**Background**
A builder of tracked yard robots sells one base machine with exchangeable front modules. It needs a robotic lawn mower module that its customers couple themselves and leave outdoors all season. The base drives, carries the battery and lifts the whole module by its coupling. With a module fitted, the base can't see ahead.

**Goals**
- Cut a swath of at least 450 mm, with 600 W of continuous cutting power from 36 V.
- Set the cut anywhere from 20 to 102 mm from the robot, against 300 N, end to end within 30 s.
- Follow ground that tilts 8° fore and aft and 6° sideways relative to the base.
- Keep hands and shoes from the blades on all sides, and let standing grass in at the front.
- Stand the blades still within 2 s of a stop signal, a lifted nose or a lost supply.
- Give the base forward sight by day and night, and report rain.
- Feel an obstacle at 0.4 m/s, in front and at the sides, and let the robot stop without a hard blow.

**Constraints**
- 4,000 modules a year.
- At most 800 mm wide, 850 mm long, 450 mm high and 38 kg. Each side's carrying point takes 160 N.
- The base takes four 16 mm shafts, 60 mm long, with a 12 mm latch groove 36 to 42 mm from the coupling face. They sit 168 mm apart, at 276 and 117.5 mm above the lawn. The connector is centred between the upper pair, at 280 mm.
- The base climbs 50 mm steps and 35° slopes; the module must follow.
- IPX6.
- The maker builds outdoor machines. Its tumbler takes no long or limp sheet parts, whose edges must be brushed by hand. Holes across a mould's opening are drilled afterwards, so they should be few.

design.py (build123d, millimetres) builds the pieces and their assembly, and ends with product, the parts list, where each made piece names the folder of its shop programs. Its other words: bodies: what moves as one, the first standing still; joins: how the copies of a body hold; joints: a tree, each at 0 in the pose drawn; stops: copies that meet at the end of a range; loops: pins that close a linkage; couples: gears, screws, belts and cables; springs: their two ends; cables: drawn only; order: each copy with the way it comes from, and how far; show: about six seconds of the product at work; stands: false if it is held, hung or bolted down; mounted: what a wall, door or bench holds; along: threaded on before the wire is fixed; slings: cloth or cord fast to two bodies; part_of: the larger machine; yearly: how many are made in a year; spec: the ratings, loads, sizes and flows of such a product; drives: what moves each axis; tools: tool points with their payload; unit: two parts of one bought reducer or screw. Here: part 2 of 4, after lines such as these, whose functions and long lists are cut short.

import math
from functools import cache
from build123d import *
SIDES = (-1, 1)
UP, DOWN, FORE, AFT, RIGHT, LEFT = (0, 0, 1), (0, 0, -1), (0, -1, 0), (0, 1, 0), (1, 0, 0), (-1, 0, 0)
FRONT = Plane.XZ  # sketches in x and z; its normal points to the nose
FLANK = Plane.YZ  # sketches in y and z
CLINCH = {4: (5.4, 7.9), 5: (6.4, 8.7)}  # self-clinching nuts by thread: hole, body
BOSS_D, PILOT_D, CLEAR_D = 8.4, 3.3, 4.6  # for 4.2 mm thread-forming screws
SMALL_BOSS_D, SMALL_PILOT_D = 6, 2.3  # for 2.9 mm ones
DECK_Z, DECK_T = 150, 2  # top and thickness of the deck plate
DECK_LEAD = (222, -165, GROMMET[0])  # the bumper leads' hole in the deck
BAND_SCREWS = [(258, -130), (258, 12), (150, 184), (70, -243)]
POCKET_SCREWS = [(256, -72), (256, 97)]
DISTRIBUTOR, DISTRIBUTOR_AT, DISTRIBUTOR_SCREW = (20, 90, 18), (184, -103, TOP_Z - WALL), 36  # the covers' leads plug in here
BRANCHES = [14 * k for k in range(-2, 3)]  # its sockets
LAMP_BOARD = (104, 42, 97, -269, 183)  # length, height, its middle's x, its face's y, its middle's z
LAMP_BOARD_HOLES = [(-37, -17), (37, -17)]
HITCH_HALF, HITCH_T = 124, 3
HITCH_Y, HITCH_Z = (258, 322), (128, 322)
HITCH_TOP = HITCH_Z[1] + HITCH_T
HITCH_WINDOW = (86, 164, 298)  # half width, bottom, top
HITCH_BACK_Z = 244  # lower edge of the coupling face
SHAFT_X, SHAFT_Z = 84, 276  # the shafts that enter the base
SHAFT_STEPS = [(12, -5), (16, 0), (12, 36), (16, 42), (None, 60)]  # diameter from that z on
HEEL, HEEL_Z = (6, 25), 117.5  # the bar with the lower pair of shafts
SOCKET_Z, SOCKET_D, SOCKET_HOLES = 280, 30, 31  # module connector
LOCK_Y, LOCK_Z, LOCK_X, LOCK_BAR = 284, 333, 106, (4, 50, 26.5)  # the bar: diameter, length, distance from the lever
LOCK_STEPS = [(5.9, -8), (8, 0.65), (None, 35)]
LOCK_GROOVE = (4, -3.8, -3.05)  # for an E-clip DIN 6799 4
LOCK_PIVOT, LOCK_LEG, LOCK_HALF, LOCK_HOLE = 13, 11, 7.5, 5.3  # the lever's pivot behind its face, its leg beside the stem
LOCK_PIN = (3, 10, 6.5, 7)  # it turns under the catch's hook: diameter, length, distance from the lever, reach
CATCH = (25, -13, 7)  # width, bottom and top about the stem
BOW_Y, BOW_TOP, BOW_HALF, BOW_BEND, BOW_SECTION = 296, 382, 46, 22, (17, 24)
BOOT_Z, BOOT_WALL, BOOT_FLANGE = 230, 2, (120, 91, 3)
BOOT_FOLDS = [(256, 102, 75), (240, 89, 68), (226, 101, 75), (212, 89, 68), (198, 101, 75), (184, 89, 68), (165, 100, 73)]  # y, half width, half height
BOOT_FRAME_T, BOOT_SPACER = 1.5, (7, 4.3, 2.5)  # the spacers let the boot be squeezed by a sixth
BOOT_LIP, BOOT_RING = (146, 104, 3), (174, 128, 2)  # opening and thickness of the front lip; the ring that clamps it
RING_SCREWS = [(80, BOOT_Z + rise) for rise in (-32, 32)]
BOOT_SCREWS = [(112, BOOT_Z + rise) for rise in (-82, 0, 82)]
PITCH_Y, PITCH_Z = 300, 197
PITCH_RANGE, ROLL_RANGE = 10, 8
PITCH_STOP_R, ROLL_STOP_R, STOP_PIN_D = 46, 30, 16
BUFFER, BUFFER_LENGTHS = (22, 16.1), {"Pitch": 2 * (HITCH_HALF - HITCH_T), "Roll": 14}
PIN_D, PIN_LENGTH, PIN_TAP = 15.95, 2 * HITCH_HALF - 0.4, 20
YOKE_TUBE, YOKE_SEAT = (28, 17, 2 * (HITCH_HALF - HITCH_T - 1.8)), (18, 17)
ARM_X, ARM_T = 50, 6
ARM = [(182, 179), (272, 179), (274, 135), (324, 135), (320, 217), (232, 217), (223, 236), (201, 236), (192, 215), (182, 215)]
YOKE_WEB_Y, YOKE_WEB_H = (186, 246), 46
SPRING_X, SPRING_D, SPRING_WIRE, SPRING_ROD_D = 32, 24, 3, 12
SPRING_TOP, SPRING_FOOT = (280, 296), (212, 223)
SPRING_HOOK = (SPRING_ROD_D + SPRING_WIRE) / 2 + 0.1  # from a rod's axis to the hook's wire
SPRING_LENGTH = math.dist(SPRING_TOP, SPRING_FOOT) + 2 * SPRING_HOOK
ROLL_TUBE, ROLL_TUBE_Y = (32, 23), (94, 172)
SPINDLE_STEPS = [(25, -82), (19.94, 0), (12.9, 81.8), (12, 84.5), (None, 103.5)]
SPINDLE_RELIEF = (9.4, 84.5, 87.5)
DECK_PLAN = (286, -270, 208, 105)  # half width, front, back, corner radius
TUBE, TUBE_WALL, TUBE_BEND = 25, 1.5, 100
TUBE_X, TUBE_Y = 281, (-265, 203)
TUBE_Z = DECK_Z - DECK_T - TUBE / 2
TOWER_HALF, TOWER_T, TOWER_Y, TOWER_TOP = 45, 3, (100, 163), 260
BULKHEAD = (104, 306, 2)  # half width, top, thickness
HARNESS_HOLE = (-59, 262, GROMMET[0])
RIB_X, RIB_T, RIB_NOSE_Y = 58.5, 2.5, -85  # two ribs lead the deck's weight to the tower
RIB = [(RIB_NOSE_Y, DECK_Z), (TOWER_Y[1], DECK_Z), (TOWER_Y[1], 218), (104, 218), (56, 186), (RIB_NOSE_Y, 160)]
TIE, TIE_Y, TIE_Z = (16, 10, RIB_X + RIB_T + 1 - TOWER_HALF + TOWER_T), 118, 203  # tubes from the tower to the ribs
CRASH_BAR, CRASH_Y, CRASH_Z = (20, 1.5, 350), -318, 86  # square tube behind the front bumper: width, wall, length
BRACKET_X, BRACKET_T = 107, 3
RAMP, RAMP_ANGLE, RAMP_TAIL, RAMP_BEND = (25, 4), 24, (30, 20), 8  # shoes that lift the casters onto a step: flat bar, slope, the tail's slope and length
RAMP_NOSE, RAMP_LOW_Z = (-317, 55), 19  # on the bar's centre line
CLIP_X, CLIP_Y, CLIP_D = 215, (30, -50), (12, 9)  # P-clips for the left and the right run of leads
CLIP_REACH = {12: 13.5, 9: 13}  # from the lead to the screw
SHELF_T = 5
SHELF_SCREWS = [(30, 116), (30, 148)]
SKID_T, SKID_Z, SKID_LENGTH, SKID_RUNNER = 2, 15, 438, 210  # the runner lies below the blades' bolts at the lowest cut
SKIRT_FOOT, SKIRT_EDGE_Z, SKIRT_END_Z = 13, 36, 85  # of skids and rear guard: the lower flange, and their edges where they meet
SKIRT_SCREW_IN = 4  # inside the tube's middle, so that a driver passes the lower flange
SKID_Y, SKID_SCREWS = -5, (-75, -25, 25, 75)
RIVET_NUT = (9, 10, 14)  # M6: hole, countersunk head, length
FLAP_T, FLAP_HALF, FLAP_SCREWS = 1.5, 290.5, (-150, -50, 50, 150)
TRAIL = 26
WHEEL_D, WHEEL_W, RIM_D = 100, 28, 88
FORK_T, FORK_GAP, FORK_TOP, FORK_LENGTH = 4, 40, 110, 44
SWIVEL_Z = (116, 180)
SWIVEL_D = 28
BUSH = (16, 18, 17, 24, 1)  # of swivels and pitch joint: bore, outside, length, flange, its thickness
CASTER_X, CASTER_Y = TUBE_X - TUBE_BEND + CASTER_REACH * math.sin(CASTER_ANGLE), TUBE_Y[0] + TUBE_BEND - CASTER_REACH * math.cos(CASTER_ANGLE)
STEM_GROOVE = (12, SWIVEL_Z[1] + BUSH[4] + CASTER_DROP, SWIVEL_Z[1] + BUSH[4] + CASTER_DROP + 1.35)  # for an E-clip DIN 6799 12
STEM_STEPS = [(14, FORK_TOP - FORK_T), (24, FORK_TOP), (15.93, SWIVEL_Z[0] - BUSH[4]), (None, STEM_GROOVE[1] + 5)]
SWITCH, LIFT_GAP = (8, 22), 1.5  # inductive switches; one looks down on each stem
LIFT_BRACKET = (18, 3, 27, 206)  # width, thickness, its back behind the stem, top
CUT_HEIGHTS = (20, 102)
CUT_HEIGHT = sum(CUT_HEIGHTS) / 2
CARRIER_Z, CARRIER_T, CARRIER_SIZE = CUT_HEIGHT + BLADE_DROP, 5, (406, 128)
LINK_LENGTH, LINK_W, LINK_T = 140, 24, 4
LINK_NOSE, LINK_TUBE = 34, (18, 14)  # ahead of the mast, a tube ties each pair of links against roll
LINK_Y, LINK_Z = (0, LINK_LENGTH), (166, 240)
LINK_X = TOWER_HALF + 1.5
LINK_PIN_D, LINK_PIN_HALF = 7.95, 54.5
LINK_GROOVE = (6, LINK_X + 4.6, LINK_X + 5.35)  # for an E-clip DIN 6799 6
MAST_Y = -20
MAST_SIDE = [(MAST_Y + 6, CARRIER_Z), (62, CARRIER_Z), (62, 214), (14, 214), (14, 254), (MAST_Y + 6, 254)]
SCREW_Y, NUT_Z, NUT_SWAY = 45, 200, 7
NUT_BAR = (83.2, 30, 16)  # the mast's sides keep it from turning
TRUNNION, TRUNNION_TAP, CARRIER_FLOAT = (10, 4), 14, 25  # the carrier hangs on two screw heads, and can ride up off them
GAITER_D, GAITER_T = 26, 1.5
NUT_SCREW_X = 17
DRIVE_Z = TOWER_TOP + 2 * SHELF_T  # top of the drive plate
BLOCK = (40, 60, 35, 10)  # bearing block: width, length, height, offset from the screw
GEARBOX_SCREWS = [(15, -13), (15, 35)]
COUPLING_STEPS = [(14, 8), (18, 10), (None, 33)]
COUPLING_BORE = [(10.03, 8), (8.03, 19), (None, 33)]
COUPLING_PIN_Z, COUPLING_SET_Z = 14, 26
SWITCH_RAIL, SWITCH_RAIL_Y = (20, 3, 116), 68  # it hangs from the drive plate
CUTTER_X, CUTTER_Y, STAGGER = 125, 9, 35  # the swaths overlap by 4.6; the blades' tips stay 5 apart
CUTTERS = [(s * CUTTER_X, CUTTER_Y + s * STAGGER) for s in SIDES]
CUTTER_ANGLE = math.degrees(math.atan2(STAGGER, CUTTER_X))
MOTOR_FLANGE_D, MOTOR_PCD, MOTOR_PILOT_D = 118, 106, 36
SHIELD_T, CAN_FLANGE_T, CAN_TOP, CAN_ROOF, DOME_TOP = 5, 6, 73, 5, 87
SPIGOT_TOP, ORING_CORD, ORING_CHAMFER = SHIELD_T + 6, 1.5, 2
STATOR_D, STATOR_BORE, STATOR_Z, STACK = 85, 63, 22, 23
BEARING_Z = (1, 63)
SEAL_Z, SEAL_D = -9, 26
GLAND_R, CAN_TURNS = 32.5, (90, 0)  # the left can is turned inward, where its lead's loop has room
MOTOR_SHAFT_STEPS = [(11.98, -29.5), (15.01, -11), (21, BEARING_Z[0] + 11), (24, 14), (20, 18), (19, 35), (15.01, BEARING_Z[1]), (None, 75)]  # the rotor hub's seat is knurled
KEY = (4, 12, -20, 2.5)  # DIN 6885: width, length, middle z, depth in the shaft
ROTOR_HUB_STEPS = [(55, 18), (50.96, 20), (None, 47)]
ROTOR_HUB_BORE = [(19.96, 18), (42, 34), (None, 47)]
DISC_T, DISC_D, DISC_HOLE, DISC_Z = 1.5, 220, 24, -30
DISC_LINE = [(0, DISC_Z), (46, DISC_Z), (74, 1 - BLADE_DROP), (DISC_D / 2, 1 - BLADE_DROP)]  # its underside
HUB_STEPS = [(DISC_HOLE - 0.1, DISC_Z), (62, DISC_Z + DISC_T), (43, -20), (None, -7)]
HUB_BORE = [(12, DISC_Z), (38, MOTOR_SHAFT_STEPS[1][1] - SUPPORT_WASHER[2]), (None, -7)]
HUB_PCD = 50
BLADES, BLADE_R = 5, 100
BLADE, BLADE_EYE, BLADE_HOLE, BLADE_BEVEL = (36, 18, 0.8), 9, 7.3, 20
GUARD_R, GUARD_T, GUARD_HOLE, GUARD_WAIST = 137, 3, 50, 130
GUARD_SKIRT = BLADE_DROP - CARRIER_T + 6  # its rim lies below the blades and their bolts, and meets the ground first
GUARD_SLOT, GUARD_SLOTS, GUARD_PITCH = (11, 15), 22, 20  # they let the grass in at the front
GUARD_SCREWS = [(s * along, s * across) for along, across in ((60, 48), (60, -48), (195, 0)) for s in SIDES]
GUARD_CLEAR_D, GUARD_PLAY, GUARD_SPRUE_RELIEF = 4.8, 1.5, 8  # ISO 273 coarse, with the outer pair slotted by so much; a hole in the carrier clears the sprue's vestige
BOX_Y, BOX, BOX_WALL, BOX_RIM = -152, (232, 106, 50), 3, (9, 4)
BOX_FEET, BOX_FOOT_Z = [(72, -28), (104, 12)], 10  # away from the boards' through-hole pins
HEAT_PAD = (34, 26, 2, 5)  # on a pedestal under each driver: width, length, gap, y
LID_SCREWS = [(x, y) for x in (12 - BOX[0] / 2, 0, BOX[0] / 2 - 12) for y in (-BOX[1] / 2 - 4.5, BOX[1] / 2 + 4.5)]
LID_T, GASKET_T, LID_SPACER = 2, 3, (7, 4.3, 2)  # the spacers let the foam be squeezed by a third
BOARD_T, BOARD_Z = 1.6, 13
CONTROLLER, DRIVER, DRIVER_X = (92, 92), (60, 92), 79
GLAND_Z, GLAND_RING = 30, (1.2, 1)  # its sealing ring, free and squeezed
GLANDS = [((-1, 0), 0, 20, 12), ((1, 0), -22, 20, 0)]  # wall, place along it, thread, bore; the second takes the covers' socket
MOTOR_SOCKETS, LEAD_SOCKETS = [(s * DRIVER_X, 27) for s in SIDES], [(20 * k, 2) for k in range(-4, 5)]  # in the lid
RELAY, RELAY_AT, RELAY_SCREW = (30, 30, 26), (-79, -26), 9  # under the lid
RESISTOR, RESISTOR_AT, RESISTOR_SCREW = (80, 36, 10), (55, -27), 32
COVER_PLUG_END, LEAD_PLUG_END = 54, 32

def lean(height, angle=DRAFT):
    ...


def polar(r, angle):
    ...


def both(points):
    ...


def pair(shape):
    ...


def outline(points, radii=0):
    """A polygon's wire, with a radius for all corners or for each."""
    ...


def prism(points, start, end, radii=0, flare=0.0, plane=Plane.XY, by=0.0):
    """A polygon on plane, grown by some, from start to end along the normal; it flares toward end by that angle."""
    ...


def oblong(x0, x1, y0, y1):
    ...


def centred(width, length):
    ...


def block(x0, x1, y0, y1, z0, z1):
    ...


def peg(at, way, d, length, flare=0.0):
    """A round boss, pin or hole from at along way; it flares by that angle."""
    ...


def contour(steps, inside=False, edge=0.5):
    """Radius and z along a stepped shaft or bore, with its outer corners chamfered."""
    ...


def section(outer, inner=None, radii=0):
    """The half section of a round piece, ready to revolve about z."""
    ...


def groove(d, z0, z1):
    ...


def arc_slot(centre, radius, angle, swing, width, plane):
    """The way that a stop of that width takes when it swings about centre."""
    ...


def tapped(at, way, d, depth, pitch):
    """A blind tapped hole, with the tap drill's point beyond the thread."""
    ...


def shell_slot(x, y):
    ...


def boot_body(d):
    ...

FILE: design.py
def boot_mouth():
    """The opening in the front lip and in its ring."""
    return Pos(0, 0, BOOT_Z) * prism(centred(*BOOT_LIP[:2]), -BOOT_FOLDS[-1][0] + 1, -BOOT_FOLDS[-1][0] - 6, 12, plane=FRONT)


def boot_flange(start, end, hole):
    w, h, t = BOOT_FLANGE
    with BuildPart() as flange:
        add(prism(oblong(-w, w, BOOT_Z - h, BOOT_Z + h), start, end, 6, plane=FRONT))
        add([peg((x, -start + 1, z), FORE, hole, 8) for x, z in both(BOOT_SCREWS)], mode=Mode.SUBTRACT)
    return flange.part


@cache
def make_boot():
    with BuildPart() as boot:
        add(boot_flange(-HITCH_Y[0], BOOT_FLANGE[2] - HITCH_Y[0], BOOT_SPACER[0] + 1))
        add(boot_body(0))
        add([boot_body(BOOT_WALL * 1.3), boot_mouth()], mode=Mode.SUBTRACT)
        add([peg((x, BOOT_FOLDS[-1][0], z), AFT, BOOT_SPACER[0] + 1, BOOT_LIP[2]) for x, z in both(RING_SCREWS)], mode=Mode.SUBTRACT)
    return boot.part


def make_boot_ring():
    y = BOOT_FOLDS[-1][0] + BOOT_SPACER[2]
    with BuildPart() as ring:
        add(Pos(0, 0, BOOT_Z) * prism(centred(*BOOT_RING[:2]), -y, -y - BOOT_RING[2], 22, plane=FRONT))
        add([boot_mouth(), *[peg((x, y, z), AFT, CLINCH[4][0], BOOT_RING[2]) for x, z in both(RING_SCREWS)]], mode=Mode.SUBTRACT)
    return ring.part


def make_boot_frame():
    y = HITCH_Y[0] - BOOT_SPACER[2]
    w, h = BOOT_FOLDS[0][1:]
    with BuildPart() as frame:
        add(boot_flange(-y, BOOT_FRAME_T - y, 4.5))
        add(prism(oblong(-w, w, BOOT_Z - h, BOOT_Z + h), -y - 1, 5 - y, 24, plane=FRONT, by=1), mode=Mode.SUBTRACT)
    return frame.part


def make_hitch_handle(stock=0.0):
    deep, wide = BOW_SECTION
    top = BOW_TOP - HITCH_TOP - deep / 2
    with BuildPart() as bow:
        with BuildLine(FRONT) as path:
            FilletPolyline((-BOW_HALF, -stock), (-BOW_HALF, top), (BOW_HALF, top), (BOW_HALF, -stock), radius=BOW_BEND)
        with BuildSketch(Plane.XY.offset(-stock)):
            add(Face(outline([(x - BOW_HALF, y) for x, y in ((deep / 2, 0), (deep / 2 - 1.2, wide / 2), (1.2 - deep / 2, wide / 2), (-deep / 2, 0), (1.2 - deep / 2, -wide / 2), (deep / 2 - 1.2, -wide / 2))], (0, 6, 6, 0, 6, 6))))
        sweep(path=path.line)
        if stock:  # the feet are cast with draft
            add([prism([(0, -stock), (s * wide, -stock), (s * wide, lean(wide, 2) - stock)], -80, 80, plane=FLANK) for s in SIDES], mode=Mode.SUBTRACT)
        else:
            add([tapped((x, 0, 0), UP, 6, 12, 1) for x in (-BOW_HALF, BOW_HALF)], mode=Mode.SUBTRACT)
    return bow.part


# Bent sheet: one inside radius of a thickness.

def channel(half, t, depth):
    """The section of a U with its web on v = 0 and its legs toward +v."""
    return [(-half, depth), (-half, 0), (half, 0), (half, depth), (half - t, depth), (half - t, t), (t - half, t), (t - half, depth)], (0, 2 * t, 2 * t, 0, 0, t, t, 0)


def angle(t, first, second):
    """The section of an L with its corner at the origin, legs along u and v."""
    su, sv = math.copysign(t, first), math.copysign(t, second)
    return [(first, 0), (0, 0), (0, second), (su, second), (su, sv), (first, sv)], (0, 2 * t, 0, 0, t, 0)


def upright_channel(half, t, y0, y1, z0, z1):
    points, radii = channel(half, t, y1 - y0)
    return prism([(x, y + y0) for x, y in points], z0, z1, radii)


def tube(d, bore, length):
    with BuildPart() as piece:
        with BuildSketch():
            Circle(d / 2)
            if bore:
                Circle(bore / 2, mode=Mode.SUBTRACT)
        extrude(amount=length)
    return piece.part


# Hitch and float.

def make_hitch_body():
    (half, low, high), (front, back), foot = HITCH_WINDOW, HITCH_Y, HEEL_Z - HEEL[1] / 2
    with BuildPart() as body:
        add(upright_channel(HITCH_HALF, HITCH_T, *HITCH_Y, foot, HITCH_Z[1]))
        add(prism([(front - 1, foot - 1), (back - 26, foot - 1), (front + 16, HITCH_Z[0]), (front - 1, HITCH_Z[0])], -130, 130, plane=FLANK), mode=Mode.SUBTRACT)  # only the cheeks reach down to the heel
        add(prism(oblong(-half, half, low, high), -HITCH_Y[0] + 1, -HITCH_Y[0] - 5, 15, plane=FRONT), mode=Mode.SUBTRACT)
        add([peg((-130, PITCH_Y, z), RIGHT, 16, 260) for z in (PITCH_Z, PITCH_Z - PITCH_STOP_R)], mode=Mode.SUBTRACT)
        add(peg((-130, *SPRING_TOP), RIGHT, SPRING_ROD_D + 0.2, 260), mode=Mode.SUBTRACT)
        add([peg((x, HITCH_Y[0] - 1, z), AFT, CLINCH[4][0], 5) for x, z in both(BOOT_SCREWS)], mode=Mode.SUBTRACT)
    return body.part


SOCKET_SCREWS = [(x * SOCKET_HOLES / 2, SOCKET_Z + z * SOCKET_HOLES / 2) for x in SIDES for z in SIDES]
HITCH_BACK = HITCH_Y[1] + HITCH_T


def make_hitch_top():
    points, radii = angle(HITCH_T, HITCH_Y[0] + 1.5 - HITCH_BACK, HITCH_BACK_Z - HITCH_TOP)
    half = HITCH_HALF - HITCH_T - 0.2
    with BuildPart() as top:
        add(prism([(y + HITCH_BACK, z + HITCH_TOP) for y, z in points], -half, half, radii, plane=FLANK))
        add([peg((x, BOW_Y, HITCH_TOP), DOWN, 6.6, HITCH_T) for x in (-BOW_HALF, BOW_HALF)], mode=Mode.SUBTRACT)
        add([Pos(s * (LOCK_X + LOCK_PIN[2]), LOCK_Y) * prism(centred(HITCH_T + 0.2, CATCH[0] + 0.2), HITCH_Z[1], HITCH_TOP) for s in SIDES], mode=Mode.SUBTRACT)
        holes = [(x, SHAFT_Z, SHAFT_STEPS[0][0] + 0.2) for x in (-SHAFT_X, SHAFT_X)] + [(0, SOCKET_Z, SOCKET_D + 0.4)] + [(x, z, CLINCH[4][0]) for x, z in SOCKET_SCREWS]
        add([peg((x, HITCH_BACK, z), FORE, d, HITCH_T) for x, z, d in holes], mode=Mode.SUBTRACT)
    return top.part


SHAFT_PROFILE = contour(SHAFT_STEPS)[:-2] + [(SHAFT_STEPS[-2][0] / 2, SHAFT_STEPS[-1][1] - 10), (5, SHAFT_STEPS[-1][1])]


def make_hitch_shaft():
    with BuildPart() as shaft:
        revolve(section(SHAFT_PROFILE), Axis.Z)  # a tapered nose, and a groove for the base's latch
    return shaft.part


def make_hitch_heel():
    with BuildPart() as heel:
        Box(2 * (HITCH_HALF - HITCH_T - 0.2), *HEEL)
        with Locations(FRONT), GridLocations(2 * SHAFT_X, 0, 2, 1):
            Hole(SHAFT_STEPS[0][0] / 2 + 0.1)
    return heel.part


def make_lock_catch():
    """The stem lies in its notch. The stem's pin turns a quarter, from under the hook to the step."""
    (width, bottom, top), stem, pin, reach = CATCH, LOCK_STEPS[1][0] / 2 + 0.2, LOCK_PIN[0] / 2 + 0.1, LOCK_PIN[3] + 0.6
    notch = [(stem, top + 1), (-stem, top + 1), (-stem, pin), (-reach, pin), (-reach, -reach), (pin, -reach), (pin, -stem), (stem, -stem)]
    with BuildPart() as catch:
        add(prism(oblong(-width / 2, width / 2, bottom, top), 0, HITCH_T, (1.5, 1.5, 3, 3)))
        add(prism(notch, 0, HITCH_T, (0, 0, 0.5, 0.8, 5, 0.8, 0.5, 1.5)), mode=Mode.SUBTRACT)
    return catch.part


def make_lock_lug():
    with BuildPart() as lug:
        add(prism(oblong(-10, 10, HITCH_TOP - LOCK_Z, 8), 0, HITCH_T, (0, 0, 7, 7)))
        Hole(LOCK_HOLE / 2)
    return lug.part


def make_lock_lever():
    """An angle: the stem swivels in its face, and its leg swings on the lug until its square heel stands on the hitch."""
    corner, length = LOCK_LEG + HITCH_T, LOCK_PIVOT + LOCK_Z - HITCH_TOP - 0.1
    points, radii = angle(HITCH_T, -corner - LOCK_HALF, -length)
    with BuildPart() as lever:
        add(prism([(x + corner, z) for x, z in points], -LOCK_HALF, LOCK_HALF, radii, plane=FRONT))
        add(prism(oblong(-LOCK_HALF, LOCK_HALF, -length, 1), -20, 20, (7.4, 1, 0, 0), plane=FLANK), mode=Mode.INTERSECT)
        add([peg((0, 0, 0), DOWN, LOCK_STEPS[0][0] + 0.3, HITCH_T), peg((LOCK_LEG, 0, -LOCK_PIVOT), RIGHT, LOCK_HOLE, HITCH_T)], mode=Mode.SUBTRACT)
    return lever.part


def make_lock_stem():
    with BuildPart() as stem:
        revolve(section(contour(LOCK_STEPS, edge=0.4)), Axis.Z)
        add([groove(*LOCK_GROOVE), *[peg((-5, 0, z), RIGHT, d, 10) for d, length, z in (LOCK_BAR, LOCK_PIN[:3])]], mode=Mode.SUBTRACT)
    return stem.part


PIN_STEPS = [(PIN_D, -PIN_LENGTH / 2), (None, PIN_LENGTH / 2)]


def make_hitch_pin():
    with BuildPart() as pin:
        revolve(section(contour(PIN_STEPS, edge=1)), Axis.Z)
        add([tapped((0, 0, s * PIN_LENGTH / 2), (0, 0, -s), 8, PIN_TAP, 1.25) for s in SIDES], mode=Mode.SUBTRACT)
    return pin.part


def make_upper_spring_rod():
    return tube(SPRING_ROD_D, 0, 2 * HITCH_HALF)


def make_lower_spring_rod():
    return tube(SPRING_ROD_D, 0, 2 * (ARM_X + ARM_T + 3))


def make_relief_spring():
    with BuildPart() as spring:
        add(tube(SPRING_D, SPRING_D - 2 * SPRING_WIRE, SPRING_LENGTH))
        add([peg((0, -SPRING_D, z), AFT, SPRING_ROD_D + 0.2, 2 * SPRING_D) for z in (SPRING_HOOK, SPRING_LENGTH - SPRING_HOOK)], mode=Mode.SUBTRACT)  # the hooks' eyes
    return spring.part


YOKE_STEPS = [(YOKE_TUBE[0], 0), (None, YOKE_TUBE[2])]
YOKE_BORE = [(YOKE_SEAT[0], 0), (YOKE_TUBE[1], YOKE_SEAT[1]), (YOKE_SEAT[0], YOKE_TUBE[2] - YOKE_SEAT[1]), (None, YOKE_TUBE[2])]


def make_yoke_tube():
    with BuildPart() as piece:
        revolve(section(contour(YOKE_STEPS), contour(YOKE_BORE, True, 0.3)), Axis.Z)
    return piece.part


def make_yoke_arm():
    with BuildPart() as arm:
        add(prism(ARM, 0, ARM_T, (3, 6, 16, 16, 16, 10, 8, 8, 6, 3)))
        with Locations((PITCH_Y, PITCH_Z)):
            Hole(YOKE_TUBE[0] / 2 + 0.1)
        with Locations(SPRING_FOOT):
            Hole(SPRING_ROD_D / 2 + 0.1)
        extrude(arc_slot((PITCH_Y, PITCH_Z), PITCH_STOP_R, -90, PITCH_RANGE, BUFFER[0] + 0.3, Plane.XY), amount=ARM_T, both=True, mode=Mode.SUBTRACT)
    return arm.part


def make_yoke_web():
    with BuildPart() as web:
        add(prism(centred(2 * ARM_X, YOKE_WEB_H), 0, ARM_T))
        Hole(SPINDLE_STEPS[0][0] / 2 + 0.1)
        extrude(arc_slot((0, 0), ROLL_STOP_R, 180, ROLL_RANGE, BUFFER[0] + 0.3, Plane.XY), amount=ARM_T, both=True, mode=Mode.SUBTRACT)
    return web.part


def make_roll_spindle():
    with BuildPart() as spindle:
        revolve(section(contour(SPINDLE_STEPS, edge=0.45)), Axis.Z)
        add(groove(*SPINDLE_RELIEF), mode=Mode.SUBTRACT)
    return spindle.part


def make_roll_housing():
    return tube(*ROLL_TUBE, ROLL_TUBE_Y[1] - ROLL_TUBE_Y[0])


def make_roll_stop_pin():
    return tube(STOP_PIN_D, 0, YOKE_WEB_Y[0] + 11 - TOWER_Y[0])


# Frame.

def on_cutter_line(along, across):
    (x, y), (u, v) = polar(along, CUTTER_ANGLE), polar(across, CUTTER_ANGLE + 90)
    return x + u, CUTTER_Y + y + v


CLIP_SCREWS = [(s * (CLIP_X + CLIP_REACH[d]), y) for s, d in zip(SIDES, CLIP_D) for y in CLIP_Y]
DECK_NUTS = both(BAND_SCREWS) + CLIP_SCREWS


def make_deck_plate():
    half, front, back, corner = DECK_PLAN
    slot, tongue, nose = LINK_X + 11, TOWER_HALF + 0.3, LINK_Y[0] - LINK_NOSE - LINK_W / 2 - 6
    end = LINK_Y[1]  # the lower links dip into the slots, which run on to their pivots
    with BuildPart() as plate:
        with BuildSketch(Plane.XY.offset(DECK_Z - DECK_T)):
            add(Face(outline(oblong(-half, half, front, back), corner)))
            mast = [(-slot, nose), (slot, nose), (slot, end), (tongue, end), (tongue, TOWER_Y[0] - 8), (-tongue, TOWER_Y[0] - 8), (-tongue, end), (-slot, end)]
            add(Face(outline(mast, 4)), mode=Mode.SUBTRACT)
            with Locations(*[(x, y + NUT_SWAY / 2) for x, y in CUTTERS]):
                SlotCenterToCenter(NUT_SWAY, MOTOR_FLANGE_D + 6, 90, mode=Mode.SUBTRACT)
            for places, d in (([(CASTER_X, CASTER_Y)], SWIVEL_D + 0.2), ([(x, BOX_Y + y) for x, y in BOX_FEET], CLEAR_D), ([DECK_LEAD[:2]], DECK_LEAD[2])):
                with Locations(*both(places)):
                    Circle(d / 2, mode=Mode.SUBTRACT)
            with Locations(*DECK_NUTS):
                Circle(CLINCH[5][0] / 2, mode=Mode.SUBTRACT)
        extrude(amount=DECK_T, dir=UP)
        add([shell_slot(*p) for p in both(POCKET_SCREWS)], mode=Mode.SUBTRACT)
    return plate.part


TUBE_LENGTH, UNDER_TUBE = TUBE_Y[1] - TUBE_Y[0], TUBE_Z - TUBE / 2
SKIRT_HOLES = [(TUBE_X - SKIRT_SCREW_IN, SKID_Y + y) for y in SKID_SCREWS] + [(x, TUBE_Y[1] - SKIRT_SCREW_IN) for x in FLAP_SCREWS if x > 0]


def make_frame_tube():
    """Half of the hoop under the deck; the other half is the same, turned over."""
    with BuildPart() as hoop:
        with BuildLine() as path:
            FilletPolyline((0, TUBE_Y[0]), (TUBE_X, TUBE_Y[0]), (TUBE_X, TUBE_Y[1]), (0, TUBE_Y[1]), radius=TUBE_BEND)
        with BuildSketch(FLANK):
            with Locations((TUBE_Y[0], 0)):
                RectangleRounded(TUBE, TUBE, 2 * TUBE_WALL)
                RectangleRounded(TUBE - 2 * TUBE_WALL, TUBE - 2 * TUBE_WALL, TUBE_WALL, mode=Mode.SUBTRACT)
        sweep(path=path.line)
        add([peg((x, y, -TUBE), UP, RIVET_NUT[0], 2 * TUBE) for x, y in SKIRT_HOLES], mode=Mode.SUBTRACT)
        add([peg((x, y, s * TUBE / 2), (0, 0, -s), RIVET_NUT[1], 1, -45) for x, y in SKIRT_HOLES for s in SIDES], mode=Mode.SUBTRACT)  # countersinks
    return hoop.part


LIMIT_Z = [NUT_Z + h - CUT_HEIGHT for h in CUT_HEIGHTS]
ROLL_HOLES = [(0, PITCH_Z, ROLL_TUBE[0] + 0.2), (-ROLL_STOP_R, PITCH_Z, STOP_PIN_D + 0.2)]


def make_tower():
    with BuildPart() as tower:
        add(upright_channel(TOWER_HALF, TOWER_T, *TOWER_Y, DECK_Z, TOWER_TOP))
        add([peg((-50, LINK_Y[1], z), RIGHT, 8, 100) for z in LINK_Z], mode=Mode.SUBTRACT)
        add([peg((x, TOWER_Y[0], z), AFT, d, TOWER_T) for x, z, d in ROLL_HOLES], mode=Mode.SUBTRACT)
        add(peg((-50, TIE_Y, TIE_Z), RIGHT, TIE[0] + 0.2, 100), mode=Mode.SUBTRACT)
    return tower.part


def make_bulkhead():
    half, top, t = BULKHEAD
    with BuildPart() as bulkhead:
        add(prism(oblong(-half, half, DECK_Z, top), 0, t, (0, 0, 28, 28)))
        for x, z, d in (*ROLL_HOLES, HARNESS_HOLE, *[(x, z, 4.5) for x, z in both(RING_SCREWS)]):
            with Locations((x, z)):
                Hole(d / 2)
    return bulkhead.part


def make_deck_rib():
    with BuildPart() as rib:
        add(prism(RIB, 0, RIB_T, (0, 0, 0, 20, 40, 5)))
        with Locations((TIE_Y, TIE_Z)):
            Hole(TIE[0] / 2 + 0.1)
        with Locations(*[(y, LINK_Z[0]) for y in LINK_Y]):
            Hole(5)  # the lower link pins go in here
    return rib.part


def make_rib_tie():
    return tube(*TIE)


def make_crash_bar():
    width, wall, length = CRASH_BAR
    with BuildPart() as bar:
        with BuildSketch():
            RectangleRounded(width, width, 2 * wall)
            RectangleRounded(width - 2 * wall, width - 2 * wall, wall, mode=Mode.SUBTRACT)
        extrude(amount=length / 2, both=True)
    return bar.part


RAMP_LOW = (RAMP_NOSE[0] + (RAMP_NOSE[1] - RAMP_LOW_Z) / lean(1, RAMP_ANGLE), RAMP_LOW_Z)
RAMP_LINE = [(RAMP_NOSE[0], CRASH_Z - CRASH_BAR[0] / 2), RAMP_NOSE, RAMP_LOW, tuple(Vector(RAMP_LOW) + polar(RAMP_TAIL[1], RAMP_TAIL[0]))[:2]]


def make_ramp_shoe():
    """In y and z. A 50 mm step slides down it until a caster has only 24 mm left to climb."""
    with BuildPart() as shoe:
        with BuildLine(FLANK) as path:
            FilletPolyline(*RAMP_LINE, radius=RAMP_BEND)
        with BuildSketch(Plane.XY.offset(RAMP_LINE[0][1])):
            with Locations((0, RAMP_NOSE[0])):
                Rectangle(*RAMP)
        sweep(path=path.line)
    return shoe.part

def make_crash_bracket():
    """In y and z, from the bar's back and the ramp shoe to the hoop's front and underside."""
    bar, front = CRASH_Y + CRASH_BAR[0] / 2, TUBE_Y[0] - TUBE / 2
    shoe = [(y, RAMP_NOSE[1] + RAMP[1] / 2 / math.cos(math.radians(RAMP_ANGLE)) - lean(y - RAMP_NOSE[0], RAMP_ANGLE)) for y in (bar, RAMP_LOW[0] - 8)]
    side = [*shoe, (front + 22, UNDER_TUBE), (front, UNDER_TUBE), (front, UNDER_TUBE + 19), (front - 7, UNDER_TUBE + 19), (bar, CRASH_Z + 10)]
    with BuildPart() as bracket:
        add(prism(side, 0, BRACKET_T))
        with Locations((front, CRASH_Z - 10)):
            Hole(16)
    return bracket.part


def make_tower_cap():
    with BuildPart() as cap:
        add(prism(oblong(1.5 - TOWER_HALF, TOWER_HALF - 1.5, TOWER_Y[0] + 1.5, TOWER_Y[1]), 0, SHELF_T, (4.5, 4.5, 0, 0)))
        with Locations(*both(SHELF_SCREWS)):
            Hole(2.5)
    return cap.part


def skirt(t, low, half, top_half, low_half, screws):
    """A channel along y under the hoop, with its web's outside at x = 0. Its upper flange is screwed to the tube from below."""
    top = UNDER_TUBE
    profile = [(-SKIRT_FOOT, low), (0, low), (0, top), (-TUBE, top), (-TUBE, top - t), (-t, top - t), (-t, low + t), (-SKIRT_FOOT, low + t)]
    rise = [(low_half, low + 3 * t), (half, SKIRT_EDGE_Z)] if low_half < half else []
    side = [(low_half, low - 1), *rise, (half, SKIRT_END_Z), (top_half, top - 3 * t), (top_half, top + 1)]
    radii = [0, *[0, 5] * bool(rise), 5, 0, 0]
    with BuildPart() as piece:
        add(prism(profile, -half, half, (0, 2 * t, 2 * t, 0, 0, t, t, 0), plane=FRONT))
        add(prism(side + [(-y, z) for y, z in reversed(side)], -30, 10, radii + radii[::-1], plane=FLANK), mode=Mode.INTERSECT)
        add([peg((-TUBE / 2 - SKIRT_SCREW_IN, y, top), DOWN, 6.6, t) for y in screws], mode=Mode.SUBTRACT)
    return piece.part


def make_skid():
    return skirt(SKID_T, SKID_Z, SKID_LENGTH / 2, SKID_SCREWS[-1] + 25, SKID_RUNNER / 2, SKID_SCREWS)


def make_rear_guard():
    return skirt(FLAP_T, SKIRT_EDGE_Z, FLAP_HALF, FLAP_SCREWS[-1] + 25, FLAP_HALF, FLAP_SCREWS)


# Casters, about the swivel's axis.

SWIVEL_STEPS = [(SWIVEL_D, SWIVEL_Z[0]), (None, SWIVEL_Z[1])]
SWIVEL_BORE = [(BUSH[1], SWIVEL_Z[0]), (BUSH[1] - 1, SWIVEL_Z[0] + BUSH[2]), (BUSH[1], SWIVEL_Z[1] - BUSH[2]), (None, SWIVEL_Z[1])]


def make_caster_socket():
    with BuildPart() as socket:
        revolve(section(contour(SWIVEL_STEPS), contour(SWIVEL_BORE, True, 0.3)), Axis.Z)
    return socket.part


def make_caster_stem():
    with BuildPart() as stem:
        revolve(section(contour(STEM_STEPS)), Axis.Z)
        add(groove(*STEM_GROOVE), mode=Mode.SUBTRACT)
    return stem.part


def make_lift_bracket():
    width, t, back, top = LIFT_BRACKET
    points, radii = angle(t, -back - width / 2, DECK_Z - top)
    with BuildPart() as bracket:
        add(prism([(y + back, z + top) for y, z in points], -width / 2, width / 2, radii, plane=FLANK))
        add(peg((0, 0, top), DOWN, SWITCH[0], t), mode=Mode.SUBTRACT)
    return bracket.part


FORK_SIDE = [(-FORK_LENGTH / 2, FORK_TOP + 1), (-FORK_LENGTH / 2, FORK_TOP - 14), (TRAIL - 8, WHEEL_D / 2 - 13), (TRAIL + 15, WHEEL_D / 2 - 13), (TRAIL + 13, WHEEL_D / 2 + 8), (FORK_LENGTH / 2, FORK_TOP - 14), (FORK_LENGTH / 2, FORK_TOP + 1)]
FORK_CORNERS = (0, 6, 12, 10, 12, 6, 0)


def make_caster_fork():
    points, radii = channel(FORK_GAP / 2 + FORK_T, FORK_T, FORK_TOP)
    with BuildPart() as fork:
        add(prism([(x, FORK_TOP - z) for x, z in points], -60, 60, radii, plane=FRONT))
        add(prism(FORK_SIDE, -30, 30, FORK_CORNERS, plane=FLANK), mode=Mode.INTERSECT)
        add([peg((-30, TRAIL, WHEEL_D / 2), RIGHT, 8.2, 60), peg((0, 0, FORK_TOP), DOWN, STEM_STEPS[0][0] + 0.2, FORK_T)], mode=Mode.SUBTRACT)
    return fork.part


WHEEL_SEAT = (21.9, 7)  # for two bearings 608, bored after moulding


def make_wheel_hub(stock=0.0):
    w, rim, seat, floor = WHEEL_W / 2, RIM_D / 2, WHEEL_SEAT[0] / 2 - stock, WHEEL_W / 2 - WHEEL_SEAT[1]
    mouth = [(seat + 0.15, w)] if stock else [(seat + 0.4, w), (seat, w - 0.4)]
    half = [(rim, 0), (rim - 0.3, w), (rim - 2.8, w), (rim - 3.2, 1.5), (13.8, 1.5), (13.5, w), *mouth, (seat, floor), (9.8, floor), (9.7, 0)]
    with BuildPart() as hub:
        revolve(Plane.XZ * Face(outline(half + [(r, -z) for r, z in reversed(half[1:-1])])), Axis.Z)
        for k in range(6):
            add(Rot(0, 0, 60 * k) * prism([(1.2, 0), (0.9, w - 3), (-0.9, w - 3), (-1.2, 0), (-0.9, 3 - w), (0.9, 3 - w)], 13, rim - 2, plane=FLANK))
    return hub.part


def make_tyre():
    w, rim, tread = WHEEL_W / 2, RIM_D / 2, WHEEL_D / 2
    with BuildPart() as tyre:
        revolve(Plane.XZ * Face(outline([(tread, 0), (tread - 0.4, w), (rim - 0.3, w), (rim, 0), (rim - 0.3, -w), (tread - 0.4, -w)], (0, 5, 0, 0, 0, 5))), Axis.Z)
    return tyre.part


# Carrier and height drive.

MOTOR_SCREWS = [polar(MOTOR_PCD / 2, 45 + 90 * k) for k in range(4)]
TIE_SCREWS = [polar(MOTOR_PCD / 2, 20 + 90 * k) for k in range(4)]


def make_carrier_plate():
    with BuildPart() as plate:
        with BuildSketch(Plane.XY.offset(-CARRIER_T)):
            with Locations((0, CUTTER_Y)):
                SlotOverall(*CARRIER_SIZE, CUTTER_ANGLE)
            for places, d in (([(0, 0)], MOTOR_PILOT_D + 0.2), (MOTOR_SCREWS, 5), (TIE_SCREWS, 9)):
                with Locations(*[(x + u, y + v) for x, y in CUTTERS for u, v in places]):
                    Circle(d / 2, mode=Mode.SUBTRACT)
            with Locations(*[on_cutter_line(*p) for p in GUARD_SCREWS]):
                Circle(2, mode=Mode.SUBTRACT)
            with Locations((0, SCREW_Y - NUT_SWAY / 2 + 0.5)):
                Circle(10, mode=Mode.SUBTRACT)  # the lead screw's end dips in
            with Locations((0, CUTTER_Y)):
                Circle(GUARD_SPRUE_RELIEF / 2, mode=Mode.SUBTRACT)
        extrude(amount=CARRIER_T)
    return plate.part


def make_carrier_mast():
    r = TRUNNION[0] / 2
    with BuildPart() as mast:
        add(upright_channel(TOWER_HALF, TOWER_T, MAST_Y, 70, CARRIER_Z, MAST_SIDE[-1][1]))
        add(prism([(MAST_Y - 1, CARRIER_Z), *MAST_SIDE[1:-1], (MAST_Y - 1, MAST_SIDE[-1][1])], -50, 50, (0, 0, 8, 6, 8, 0), plane=FLANK), mode=Mode.INTERSECT)
        add([peg((-50, LINK_Y[0], z), RIGHT, 8, 100) for z in LINK_Z], mode=Mode.SUBTRACT)
        add(prism(oblong(SCREW_Y - NUT_SWAY - r, SCREW_Y + r + 1, NUT_Z - r - CARRIER_FLOAT, NUT_Z + r), -50, 50, 4, plane=FLANK), mode=Mode.SUBTRACT)  # it hangs by the top of these windows
    return mast.part


def make_link():
    with BuildPart() as link:
        with BuildSketch():
            with Locations((-LINK_NOSE / 2, 0)):
                SlotCenterToCenter(LINK_LENGTH + LINK_NOSE, LINK_W)
            with GridLocations(LINK_LENGTH, 0, 2, 1):
                Circle(5, mode=Mode.SUBTRACT)
            with Locations((-LINK_LENGTH / 2 - LINK_NOSE, 0)):
                Circle(4, mode=Mode.SUBTRACT)  # vents and drains the tube
        extrude(amount=LINK_T)
    return link.part


def make_link_tube():
    return tube(*LINK_TUBE, 2 * LINK_X)


LINK_PIN_STEPS = [(LINK_PIN_D, -LINK_PIN_HALF), (None, LINK_PIN_HALF)]


def make_link_pin():
    d, z0, z1 = LINK_GROOVE
    with BuildPart() as pin:
        revolve(section(contour(LINK_PIN_STEPS)), Axis.Z)
        add([groove(d, z0, z1), groove(d, -z1, -z0)], mode=Mode.SUBTRACT)
    return pin.part


def make_nut_bar():
    with BuildPart() as bar:
        Box(*NUT_BAR)
        Hole(11)
        with Locations((-NUT_SCREW_X, 0), (NUT_SCREW_X, 0)):
            Hole(2)
        add([tapped((s * NUT_BAR[0] / 2, 0, 0), (-s, 0, 0), 6, TRUNNION_TAP, 1) for s in SIDES], mode=Mode.SUBTRACT)
    return bar.part


def make_drive_plate():
    with BuildPart() as plate:
        add(prism([(-24, SCREW_Y - 22), (24, SCREW_Y - 22), (40, SWITCH_RAIL_Y - 4), (40, TOWER_Y[1] - 4), (-40, TOWER_Y[1] - 4), (-40, SWITCH_RAIL_Y - 4)], 0, SHELF_T, 6))
        for places, d in ((both(SHELF_SCREWS), 5.5), ([(x, SCREW_Y + y) for x, y in both(GEARBOX_SCREWS)], 4.5), ([(0, SCREW_Y)], 21)):
            with Locations(*places):
                Hole(d / 2)
    return plate.part


SWITCH_RAIL_TOP = DRIVE_Z - SHELF_T


def make_switch_rail():
    width, t, length = SWITCH_RAIL
    with BuildPart() as rail:
        add(prism(oblong(-width / 2, width / 2, SWITCH_RAIL_TOP - length, SWITCH_RAIL_TOP), 0, t))
        with Locations(*[(0, z) for z in LIMIT_Z]):
            Hole(SWITCH[0] / 2)
    return rail.part


BLOCK_SEAT, BLOCK_BORE, BLOCK_ACCESS = (26, 8), 21, 8  # the seat takes a bearing 6000


def make_bearing_block():
    width, length, height, offset = BLOCK
    with BuildPart() as piece:
        with Locations((0, offset, height / 2)):
            Box(width, length, height)
        Hole(BLOCK_BORE / 2)
        with Locations(*both(GEARBOX_SCREWS)):
            Hole(2.25)
        add([peg((0, 0, 0), UP, *BLOCK_SEAT), peg((0, 0, 0), UP, BLOCK_SEAT[0] + 1, 1, -45), peg((0, 0, COUPLING_SET_Z), FORE, BLOCK_ACCESS, 30)], mode=Mode.SUBTRACT)
    return piece.part


def make_coupling():
    with BuildPart() as coupling:
        revolve(section(contour(COUPLING_STEPS), contour(COUPLING_BORE, True, 0.4)), Axis.Z)
        add([peg((-10, 0, COUPLING_PIN_Z), RIGHT, 3, 20), peg((0, 0, COUPLING_SET_Z), FORE, 4, 10)], mode=Mode.SUBTRACT)
    return coupling.part


# Cutter motor, hub, disc and guard. The castings carry stock where they are turned.

SHIELD_BORE = [(SEAL_D, SEAL_Z), (34.985, BEARING_Z[0]), (None, BEARING_Z[0] + 11)]  # for the shaft seal and a bearing 6202


def make_end_shield(stock=0.0):
    flange, pilot, spigot, seat, seal = MOTOR_FLANGE_D / 2, MOTOR_PILOT_D / 2, STATOR_D / 2, SHIELD_BORE[1][0] / 2, SEAL_D / 2
    top, low = BEARING_Z[0] + 11, SEAL_Z
    cast = 0.6 * stock
    outer = [(pilot + stock - 0.5 * (not stock), low - stock), (pilot + stock + 0.05 * bool(stock), low + 0.5), (pilot + stock + cast, -stock), (flange + stock + cast, -stock), (flange + stock, SHIELD_T + stock), (spigot + stock + cast / 2, SHIELD_T + stock),
             (spigot + stock, SPIGOT_TOP - 0.5), (spigot + stock - 0.5, SPIGOT_TOP), (spigot - 3, SPIGOT_TOP), (spigot - 3.5, 4), (seat + 4.5, 4), (seat + 4, top)]
    radii = [1 if z == 4 else 0 for r, z in outer]
    inner = [(seal - stock - cast * 2, low - stock), (seal - stock, BEARING_Z[0] + stock), (seat - stock - cast * 2, BEARING_Z[0] + stock), (seat - stock, top)] if stock else contour(SHIELD_BORE, True)
    with BuildPart() as shield:
        revolve(section(outer, inner, radii + [0] * len(inner)), Axis.Z)
        if not stock:
            add([peg((x, y, -1), UP, d, 8) for places, d in ((MOTOR_SCREWS, 5.5), (TIE_SCREWS, 4.5)) for x, y in places], mode=Mode.SUBTRACT)
    return shield.part


CAN_BORE, CAN_SEAT_D = STATOR_D + 0.05, 35.03
CAN_SEAT_Z = (BEARING_Z[1] - 1, BEARING_Z[1] + 12.7)  # a bearing 6202 floats here under its wave washer


def make_motor_can(stock=0.0):
    flange, bore, seat = MOTOR_FLANGE_D / 2, CAN_BORE / 2, CAN_SEAT_D / 2
    z0, z1, ledge, roof = SHIELD_T - stock, SHIELD_T + CAN_FLANGE_T, STATOR_Z + STACK, CAN_TOP - CAN_ROOF
    outer = [(flange + 1.6 * stock, z0), (flange + stock, z1), (47, z1), (45.8, CAN_TOP), (21.2, CAN_TOP), (20.8, DOME_TOP), (0, DOME_TOP)]
    wall = [(bore - 0.3, z0), (bore - 1.1, ledge - stock)] if stock else [(bore + ORING_CHAMFER, z0), (bore, z0 + ORING_CHAMFER), (bore, ledge), (bore - 1.1, ledge)]
    pocket = [(seat - 0.3, CAN_SEAT_Z[0]), (seat - 0.9, CAN_SEAT_Z[1] - stock), (14, CAN_SEAT_Z[1] - stock)] if stock else [(seat + 0.5, CAN_SEAT_Z[0]), (seat, CAN_SEAT_Z[0] + 0.5), (seat, CAN_SEAT_Z[1]), (14, CAN_SEAT_Z[1])]
    inner = [*wall, (bore - 1.7, roof), (21.2, roof), (20.8, CAN_SEAT_Z[0]), *pocket, (13.5, DOME_TOP - 3.5), (0, DOME_TOP - 3.5)]
    radii = [0, 0, 1, 2, 0.5, 5, 0] + [0, 1, *[0] * len(pocket), 0, 1, 1, *[0] * len(wall)]
    with BuildPart() as can:
        revolve(section(outer, inner, radii), Axis.Z)
        if not stock:
            add([peg((x, y, z0), UP, d, CAN_FLANGE_T) for places, d in ((MOTOR_SCREWS, 5.5), (TIE_SCREWS, 4)) for x, y in places], mode=Mode.SUBTRACT)
            add(peg((0, -GLAND_R, roof - 4), UP, 16, CAN_ROOF + 5), mode=Mode.SUBTRACT)
    return can.part


def make_motor_shaft():
    width, length, z, depth = KEY
    with BuildPart() as shaft:
        revolve(section(contour(MOTOR_SHAFT_STEPS)), Axis.Z)
        add(tapped((0, 0, MOTOR_SHAFT_STEPS[0][1]), UP, 5, 11, 0.8), mode=Mode.SUBTRACT)
        with BuildSketch(FLANK.offset(6 - depth)):
            with Locations((0, z)):
                SlotOverall(length, width, 90)
        extrude(amount=5, mode=Mode.SUBTRACT)
    return shaft.part


def make_rotor_hub():
    with BuildPart() as hub:
        revolve(section(contour(ROTOR_HUB_STEPS), contour(ROTOR_HUB_BORE, True)), Axis.Z)
    return hub.part


DISC_SCREWS = [polar(HUB_PCD / 2, 45 + 90 * k) for k in range(4)]
BLADE_ANGLES = [360 / BLADES * k for k in range(BLADES)]
DISC_HOLES = [((*p, DISC_LINE[0][1]), d) for places, d in (([(0, 0)], DISC_HOLE), (DISC_SCREWS, 5.5)) for p in places] + [((*polar(BLADE_R, a), DISC_LINE[-1][1]), 5.4) for a in BLADE_ANGLES]
KEYWAY_TO = 7.8


def make_cutter_hub():
    with BuildPart() as hub:
        revolve(section(contour(HUB_STEPS), contour(HUB_BORE, True)), Axis.Z)  # its rim rises round the motor's nose as a labyrinth
        add(block(0, KEYWAY_TO, -KEY[0] / 2, KEY[0] / 2, HUB_BORE[0][1], HUB_BORE[1][1]), mode=Mode.SUBTRACT)
        add([peg((x, y, HUB_STEPS[1][1]), UP, 5, HUB_STEPS[2][1] - HUB_STEPS[1][1]) for x, y in DISC_SCREWS], mode=Mode.SUBTRACT)
    return hub.part


def disc_face(up, rim=DISC_D / 2):
    """Points and radii of the disc's section, that far above its underside."""
    line = DISC_LINE[:-1] + [(rim, DISC_LINE[-1][1])]
    shift = up * math.tan(math.atan2(line[1][1] - line[2][1], line[2][0] - line[1][0]) / 2)
    return [(r + shift * (0 < k < 3), z + up) for k, (r, z) in enumerate(line)], [0, 10 + up, 12 - up, 0]


def make_disc():
    (under, r0), (over, r1) = disc_face(0), disc_face(DISC_T)
    with BuildPart() as disc:
        revolve(section(under, over, r0 + r1[::-1]), Axis.Z)
        add([peg(at, UP, d, DISC_T) for at, d in DISC_HOLES], mode=Mode.SUBTRACT)
    return disc.part


BLADE_OUTLINE = oblong(-BLADE_EYE, BLADE[0] - BLADE_EYE, -BLADE[1] / 2, BLADE[1] / 2)


def make_blade():
    length, width, t = BLADE
    run = t / math.tan(math.radians(BLADE_BEVEL))
    with BuildPart() as blade:
        add(prism(BLADE_OUTLINE, 0, t, 1))
        Hole(BLADE_HOLE / 2)
        add([prism([(s * width / 2, 0), (s * width / 2, t), (s * (width / 2 - run), t)], -length, length, plane=FLANK) for s in SIDES], mode=Mode.SUBTRACT)
    return blade.part


def guard_body(d):
    top = -CARRIER_T - d
    with BuildPart() as body:
        add([peg((x, y, top), DOWN, 2 * (GUARD_R - d), GUARD_SKIRT, 2) for x, y in CUTTERS])
        add(Pos(0, CUTTER_Y) * Rot(0, 0, CUTTER_ANGLE) * prism(centred(GUARD_R / 2, GUARD_WAIST), top, top - GUARD_SKIRT, flare=2, by=-d))
    return body.part


def guard_slots():
    (width, height), rim = GUARD_SLOT, -CARRIER_T - GUARD_SKIRT
    slot = [(-width / 2 - 0.5, rim - 1), (width / 2 + 0.5, rim - 1), (width / 2 - 0.5, rim + height), (0.5 - width / 2, rim + height)]
    places = [(k - (GUARD_SLOTS - 1) / 2) * GUARD_PITCH for k in range(GUARD_SLOTS)]
    return [Pos(x, 0) * prism(slot, -CUTTER_Y - lean(x, CUTTER_ANGLE), 300, (0, 0, 3, 3), plane=FRONT) for x in places]


def make_blade_guard():
    with BuildPart() as guard:
        add(guard_body(0))
        add(guard_body(GUARD_T), mode=Mode.SUBTRACT)
        add(guard_slots(), mode=Mode.SUBTRACT)
        with BuildSketch():
            with Locations(*[on_cutter_line(*p) for p in GUARD_SCREWS[-2:]]):
                SlotCenterToCenter(GUARD_PLAY, GUARD_CLEAR_D, CUTTER_ANGLE)
        extrude(amount=-10, mode=Mode.SUBTRACT)
        holes = [(p, GUARD_HOLE) for p in CUTTERS] + [(on_cutter_line(*p), GUARD_CLEAR_D) for p in GUARD_SCREWS[:-2]]
        holes += [((x + u, y + v), 7) for x, y in CUTTERS for u, v in MOTOR_SCREWS]  # over the motor screws' tips
        add([peg((*p, 0), DOWN, d, 10) for p, d in holes], mode=Mode.SUBTRACT)
    return guard.part


# Electronics box, about the middle of its floor.

BOX_DRAFT = 1.5


def board_holes(size):
    return [(x * (size[0] / 2 - 4), y * (size[1] / 2 - 4)) for x in SIDES for y in SIDES]


BOARD_SCREWS = board_holes(CONTROLLER) + [(s * DRIVER_X + x, y) for s in SIDES for x, y in board_holes(DRIVER)]


def gland_plane(wall, along):
    """On the outside of that wall, which leans by its draft."""
    out = Vector(*wall)
    reach = abs(wall[0]) * BOX[0] / 2 + abs(wall[1]) * BOX[1] / 2 - lean(BOX[2] - GLAND_Z, BOX_DRAFT)
    return Plane(out * reach + Vector(abs(wall[1]), abs(wall[0])) * along + (0, 0, GLAND_Z), x_dir=(-wall[1], wall[0], 0), z_dir=out + (0, 0, -lean(1, BOX_DRAFT)))


def box_body(d):
    width, length, t, y = HEAT_PAD
    with BuildPart() as body:
        add(prism(centred(*BOX[:2]), BOX[2] + d, d, 8, -BOX_DRAFT, by=lean(d, BOX_DRAFT) - d))
        add(pair(Pos(DRIVER_X, y) * prism(centred(width, length), BOARD_Z - t - BOX_WALL + d, -1, 2, 4, by=d)), mode=Mode.SUBTRACT)
    return body.part


def box_rim(start, end, flare=0.0):
    with BuildPart() as rim:
        add(prism(centred(*BOX[:2]), start, end, 1, flare, by=BOX_RIM[0] + 1))
    return rim.part


def make_electronics_box(drilled=True):
    height = BOX[2]
    with BuildPart() as box:
        add([box_body(0), box_rim(height, height - BOX_RIM[1], -BOX_DRAFT)])
        add([Pos(x, y - math.copysign(1.2, y)) * prism(centred(8.4, 11.4), height - 1, height - 13, 3.5, -3) for x, y in LID_SCREWS])
        add(box_body(BOX_WALL), mode=Mode.SUBTRACT)
        add([peg((x, y, BOARD_Z), DOWN, SMALL_BOSS_D, BOARD_Z - 1, 3) for x, y in BOARD_SCREWS])
        add([peg((x, y, BOX_FOOT_Z), DOWN, 7.5, BOX_FOOT_Z - 1, 3) for x, y in both(BOX_FEET)])
        add([peg((x, y, 0), UP, 3.7, BOX_FOOT_Z - 2, -2) for x, y in both(BOX_FEET)], mode=Mode.SUBTRACT)
        add([peg((x, y, height), DOWN, 3.7, 10, -2) for x, y in LID_SCREWS], mode=Mode.SUBTRACT)
        if drilled:
            add([peg((x, y, BOARD_Z), DOWN, 2.3, 7) for x, y in BOARD_SCREWS], mode=Mode.SUBTRACT)
            add([gland_plane(wall, along) * peg((0, 0, 1), DOWN, d + 0.2, 5) for wall, along, d, bore in GLANDS], mode=Mode.SUBTRACT)
    return box.part


BRAKE_SCREWS = [(x + s * reach, y) for (x, y), reach in ((RELAY_AT, RELAY_SCREW), (RESISTOR_AT, RESISTOR_SCREW)) for s in SIDES]


def make_box_lid():
    with BuildPart() as lid:
        add(box_rim(0, LID_T))
        for places, d in ((LID_SCREWS, CLEAR_D), (MOTOR_SOCKETS, 20.2), (LEAD_SOCKETS, 8.2), (BRAKE_SCREWS, 4.3)):
            with Locations(*places):
                Hole(d / 2)
    return lid.part


def make_box_gasket():
    with BuildPart() as gasket:
        add(box_rim(0, GASKET_T))
        add(prism(centred(*BOX[:2]), 0, GASKET_T, 8, by=-BOX_WALL), mode=Mode.SUBTRACT)
        with Locations(*LID_SCREWS):
            Hole(LID_SPACER[0] / 2 + 0.1)
    return gasket.part


def board(size, holes):
    with BuildPart() as card:
        with BuildSketch():
            Rectangle(*size)
            with Locations(*holes):
                Circle(1.6, mode=Mode.SUBTRACT)
        extrude(amount=BOARD_T)
    return card.part


def make_controller_board():
    return board(CONTROLLER, board_holes(CONTROLLER))


def make_driver_board():
    return board(DRIVER, board_holes(DRIVER))


def make_lamp_board():
    return board(LAMP_BOARD[:2], LAMP_BOARD_HOLES)


# Bought parts.

HEADS = {"cap": {4: (7, 4), 5: (8.5, 5), 6: (10, 6)}, "button": {4: (7.6, 2.2), 5: (9.5, 2.75), 6: (10.5, 3.3)}, "tapping": {2.9: (5.5, 2.4), 4.2: (8, 3.5), 5.5: (10.5, 4.5)}}


@cache
def make_screw(kind, d, length):
    across, high = HEADS[kind][d]
    with BuildPart() as screw:
        tip = 0.8 * d if kind == "tapping" else 0.12 * d
        shank = [(0.1 * d if kind == "tapping" else d / 2 - tip, -length), (d / 2, tip - length), (d / 2, 0)]
        revolve(section(shank + [(across / 2, 0), (across / 2, high * (0.9 if kind == "cap" else 0.4)), (across * (0.45 if kind == "cap" else 0.3), high)]), Axis.Z)
        with BuildSketch(Plane.XY.offset(high)):
            RegularPolygon(0.38 * d, 6)
        extrude(amount=-0.55 * high, mode=Mode.SUBTRACT)
    return screw.part


@cache
def make_hex(across, high, bore=0, shank=0, length=0):
    """A nut, or with a shank a bolt."""
    with BuildPart() as piece:
        with BuildSketch():
            RegularPolygon(across / 2, 6, major_radius=False)
            if bore:
                Circle(bore / 2, mode=Mode.SUBTRACT)
        extrude(amount=high)
        if shank:
            add(peg((0, 0, 0), DOWN, shank, length))
    return piece.part


@cache
def make_ring(d, bore, length):
    """A washer, spacer, dowel or sealing ring."""
    return tube(d, bore, length)


BEARINGS = {608: (22, 8, 7, 12.5, 3.97), 6000: (26, 10, 8, 15.1, 4.76), 6202: (35, 15, 11, 21.4, 5.95)}  # outside, bore, width, inner ring, ball


@cache
def make_bearing_ring(size, outer):
    d, bore, width, shoulder, ball = BEARINGS[size]
    with BuildPart() as ring:
        add(tube(d, shoulder + 0.2, width) if outer else tube(shoulder, bore, width))
        with Locations((0, 0, width / 2)):
            Torus((d + bore) / 4, ball / 2 + (0 if outer else 0.1), mode=Mode.ADD if outer else Mode.SUBTRACT)
    return ring.part


@cache
def make_stepped(steps, bore=0):
    with BuildPart() as piece:
        revolve(section([(d / 2, z) for (d, z0), (_, z1) in zip(steps, steps[1:]) for z in (z0, z1)], [(bore / 2, steps[0][1]), (bore / 2, steps[-1][1])]), Axis.Z)
    return piece.part


def make_bush(bore, d, length, flange, t):
    """A plastic bush, which is a little larger than the seat that it is pressed into."""
    return make_stepped(((d + 0.04, t - length), (flange, 0), (None, t)), bore)


def make_grommet(hole, bore, sheet):
    with BuildPart() as grommet:
        with Locations((0, 0, 1), (0, 0, -sheet - 1)):
            Cylinder(hole / 2 + 2.5, 2)
        fillet(grommet.edges(), 0.8)
        add(peg((0, 0, 0), DOWN, hole, sheet))
        Hole(bore / 2)
        fillet(grommet.edges().filter_by(GeomType.CIRCLE).filter_by(lambda e: abs(e.radius - bore / 2) < 0.01), 0.4)
    return grommet.part


def make_clinch_nut(d):
    return make_stepped(((CLINCH[d][0], -0.9), (CLINCH[d][1], 0), (None, 2)), d)


@cache
def make_rivet_nut():
    hole, head, length = RIVET_NUT
    with BuildPart() as nut:
        revolve(section([(hole / 2, -length), (hole / 2, (hole - head) / 2), (head / 2, 0)], [(3, -length), (3, -6), (3.6, -6), (3.6, 0)]), Axis.Z)
    return nut.part


CLIP_BAND, CLIP_LEGS = 2.3, 1.6  # steel and liner round the lead; both legs


@cache
def make_p_clip(d):
    with BuildPart() as clip:
        add([peg((0, -6, d / 2 + CLIP_BAND), AFT, d + 2 * CLIP_BAND, 12), block(0, CLIP_REACH[d] + 6, -6, 6, 0, CLIP_LEGS)])
        add([peg((0, -6, d / 2 + CLIP_BAND), AFT, d, 12), peg((CLIP_REACH[d], 0, 0), UP, 5.3, CLIP_LEGS)], mode=Mode.SUBTRACT)
    return clip.part


@cache
def make_o_ring(bore, cord):
    with BuildPart() as ring:
        Torus((bore + cord) / 2, cord / 2)
    return ring.part


def make_large_socket():
    return make_stepped(((20, -9), (24, 0), (17, 3), (None, 14)))


@cache
def make_large_plug():
    with BuildPart() as plug:
        add(make_stepped(((24, 4), (20, 22), (16, 44), (None, COVER_PLUG_END))))
        add(peg((0, 0, 4), UP, 17.1, 10), mode=Mode.SUBTRACT)
    return plug.part


@cache
def make_lead_plug():
    with BuildPart() as plug:
        add(make_stepped(((10, 3), (8, 20), (None, LEAD_PLUG_END))))
        add(peg((0, 0, 3), UP, 7.1, 7), mode=Mode.SUBTRACT)
    return plug.part


def make_rain_plug():
    with BuildPart() as plug:
        add(make_stepped(((5, -16), (6.5, -12), (None, -4))))
        add(peg((0, 0, -4), DOWN, 5, 4), mode=Mode.SUBTRACT)
    return plug.part


def make_distributor():
    width, length, height = DISTRIBUTOR
    with BuildPart() as unit_:
        add([prism(centred(width, length), -height, 0, 3), *[peg((-width / 2, y, -height / 2), LEFT, 7, 10) for y in BRANCHES]])
        add([peg((0, s * DISTRIBUTOR_SCREW, 0), DOWN, 4, 8) for s in SIDES], mode=Mode.SUBTRACT)
    return unit_.part


def make_lid_unit(size, screw):
    """The relay or the braking resistor, which hang under the box's lid."""
    with BuildPart() as unit_:
        add(prism(centred(*size[:2]), -size[2], 0, 2))
        add([peg((s * screw, 0, 0), DOWN, 4, 8) for s in SIDES], mode=Mode.SUBTRACT)
    return unit_.part


def make_spade_screw():
    with BuildPart() as screw:
        add([make_stepped(((8, -16), (15, 0), (None, 4))), prism(oblong(-10, 10, 3.5, 16), -2, 2, 2, plane=FRONT)])
    return screw.part


def make_switch():
    return make_stepped(((SWITCH[0], -SWITCH[1]), (None, 0)))


def make_trunnion_screw():
    with BuildPart() as screw:
        add(make_stepped(((6, -12), (TRUNNION[0], 0), (None, TRUNNION[1]))))
        with BuildSketch(Plane.XY.offset(TRUNNION[1])):
            RegularPolygon(2, 6, major_radius=False)
        extrude(amount=-2.5, mode=Mode.SUBTRACT)
    return screw.part


NUT_FLANGE, NUT_SPIGOT = (42, 5), (22, 8)
NUT_FOOT_Z = NUT_Z - NUT_BAR[2] / 2 - NUT_FLANGE[1]


def make_screw_gaiter():
    length, folds, r, cuff = NUT_FOOT_Z - CARRIER_Z, 7, GAITER_D / 2, 0.95 * NUT_SPIGOT[0] / 2 + GAITER_T  # its cuff is stretched over the nut's spigot
    outer = [(r - 3.5 * (k % 2), -length + k * (length - 15) / (2 * folds - 1)) for k in range(2 * folds)] + [(cuff, -NUT_SPIGOT[1] - 1), (cuff, 0)]
    with BuildPart() as gaiter:
        revolve(section(outer, [(x - GAITER_T, z) for x, z in outer]), Axis.Z)
    return gaiter.part
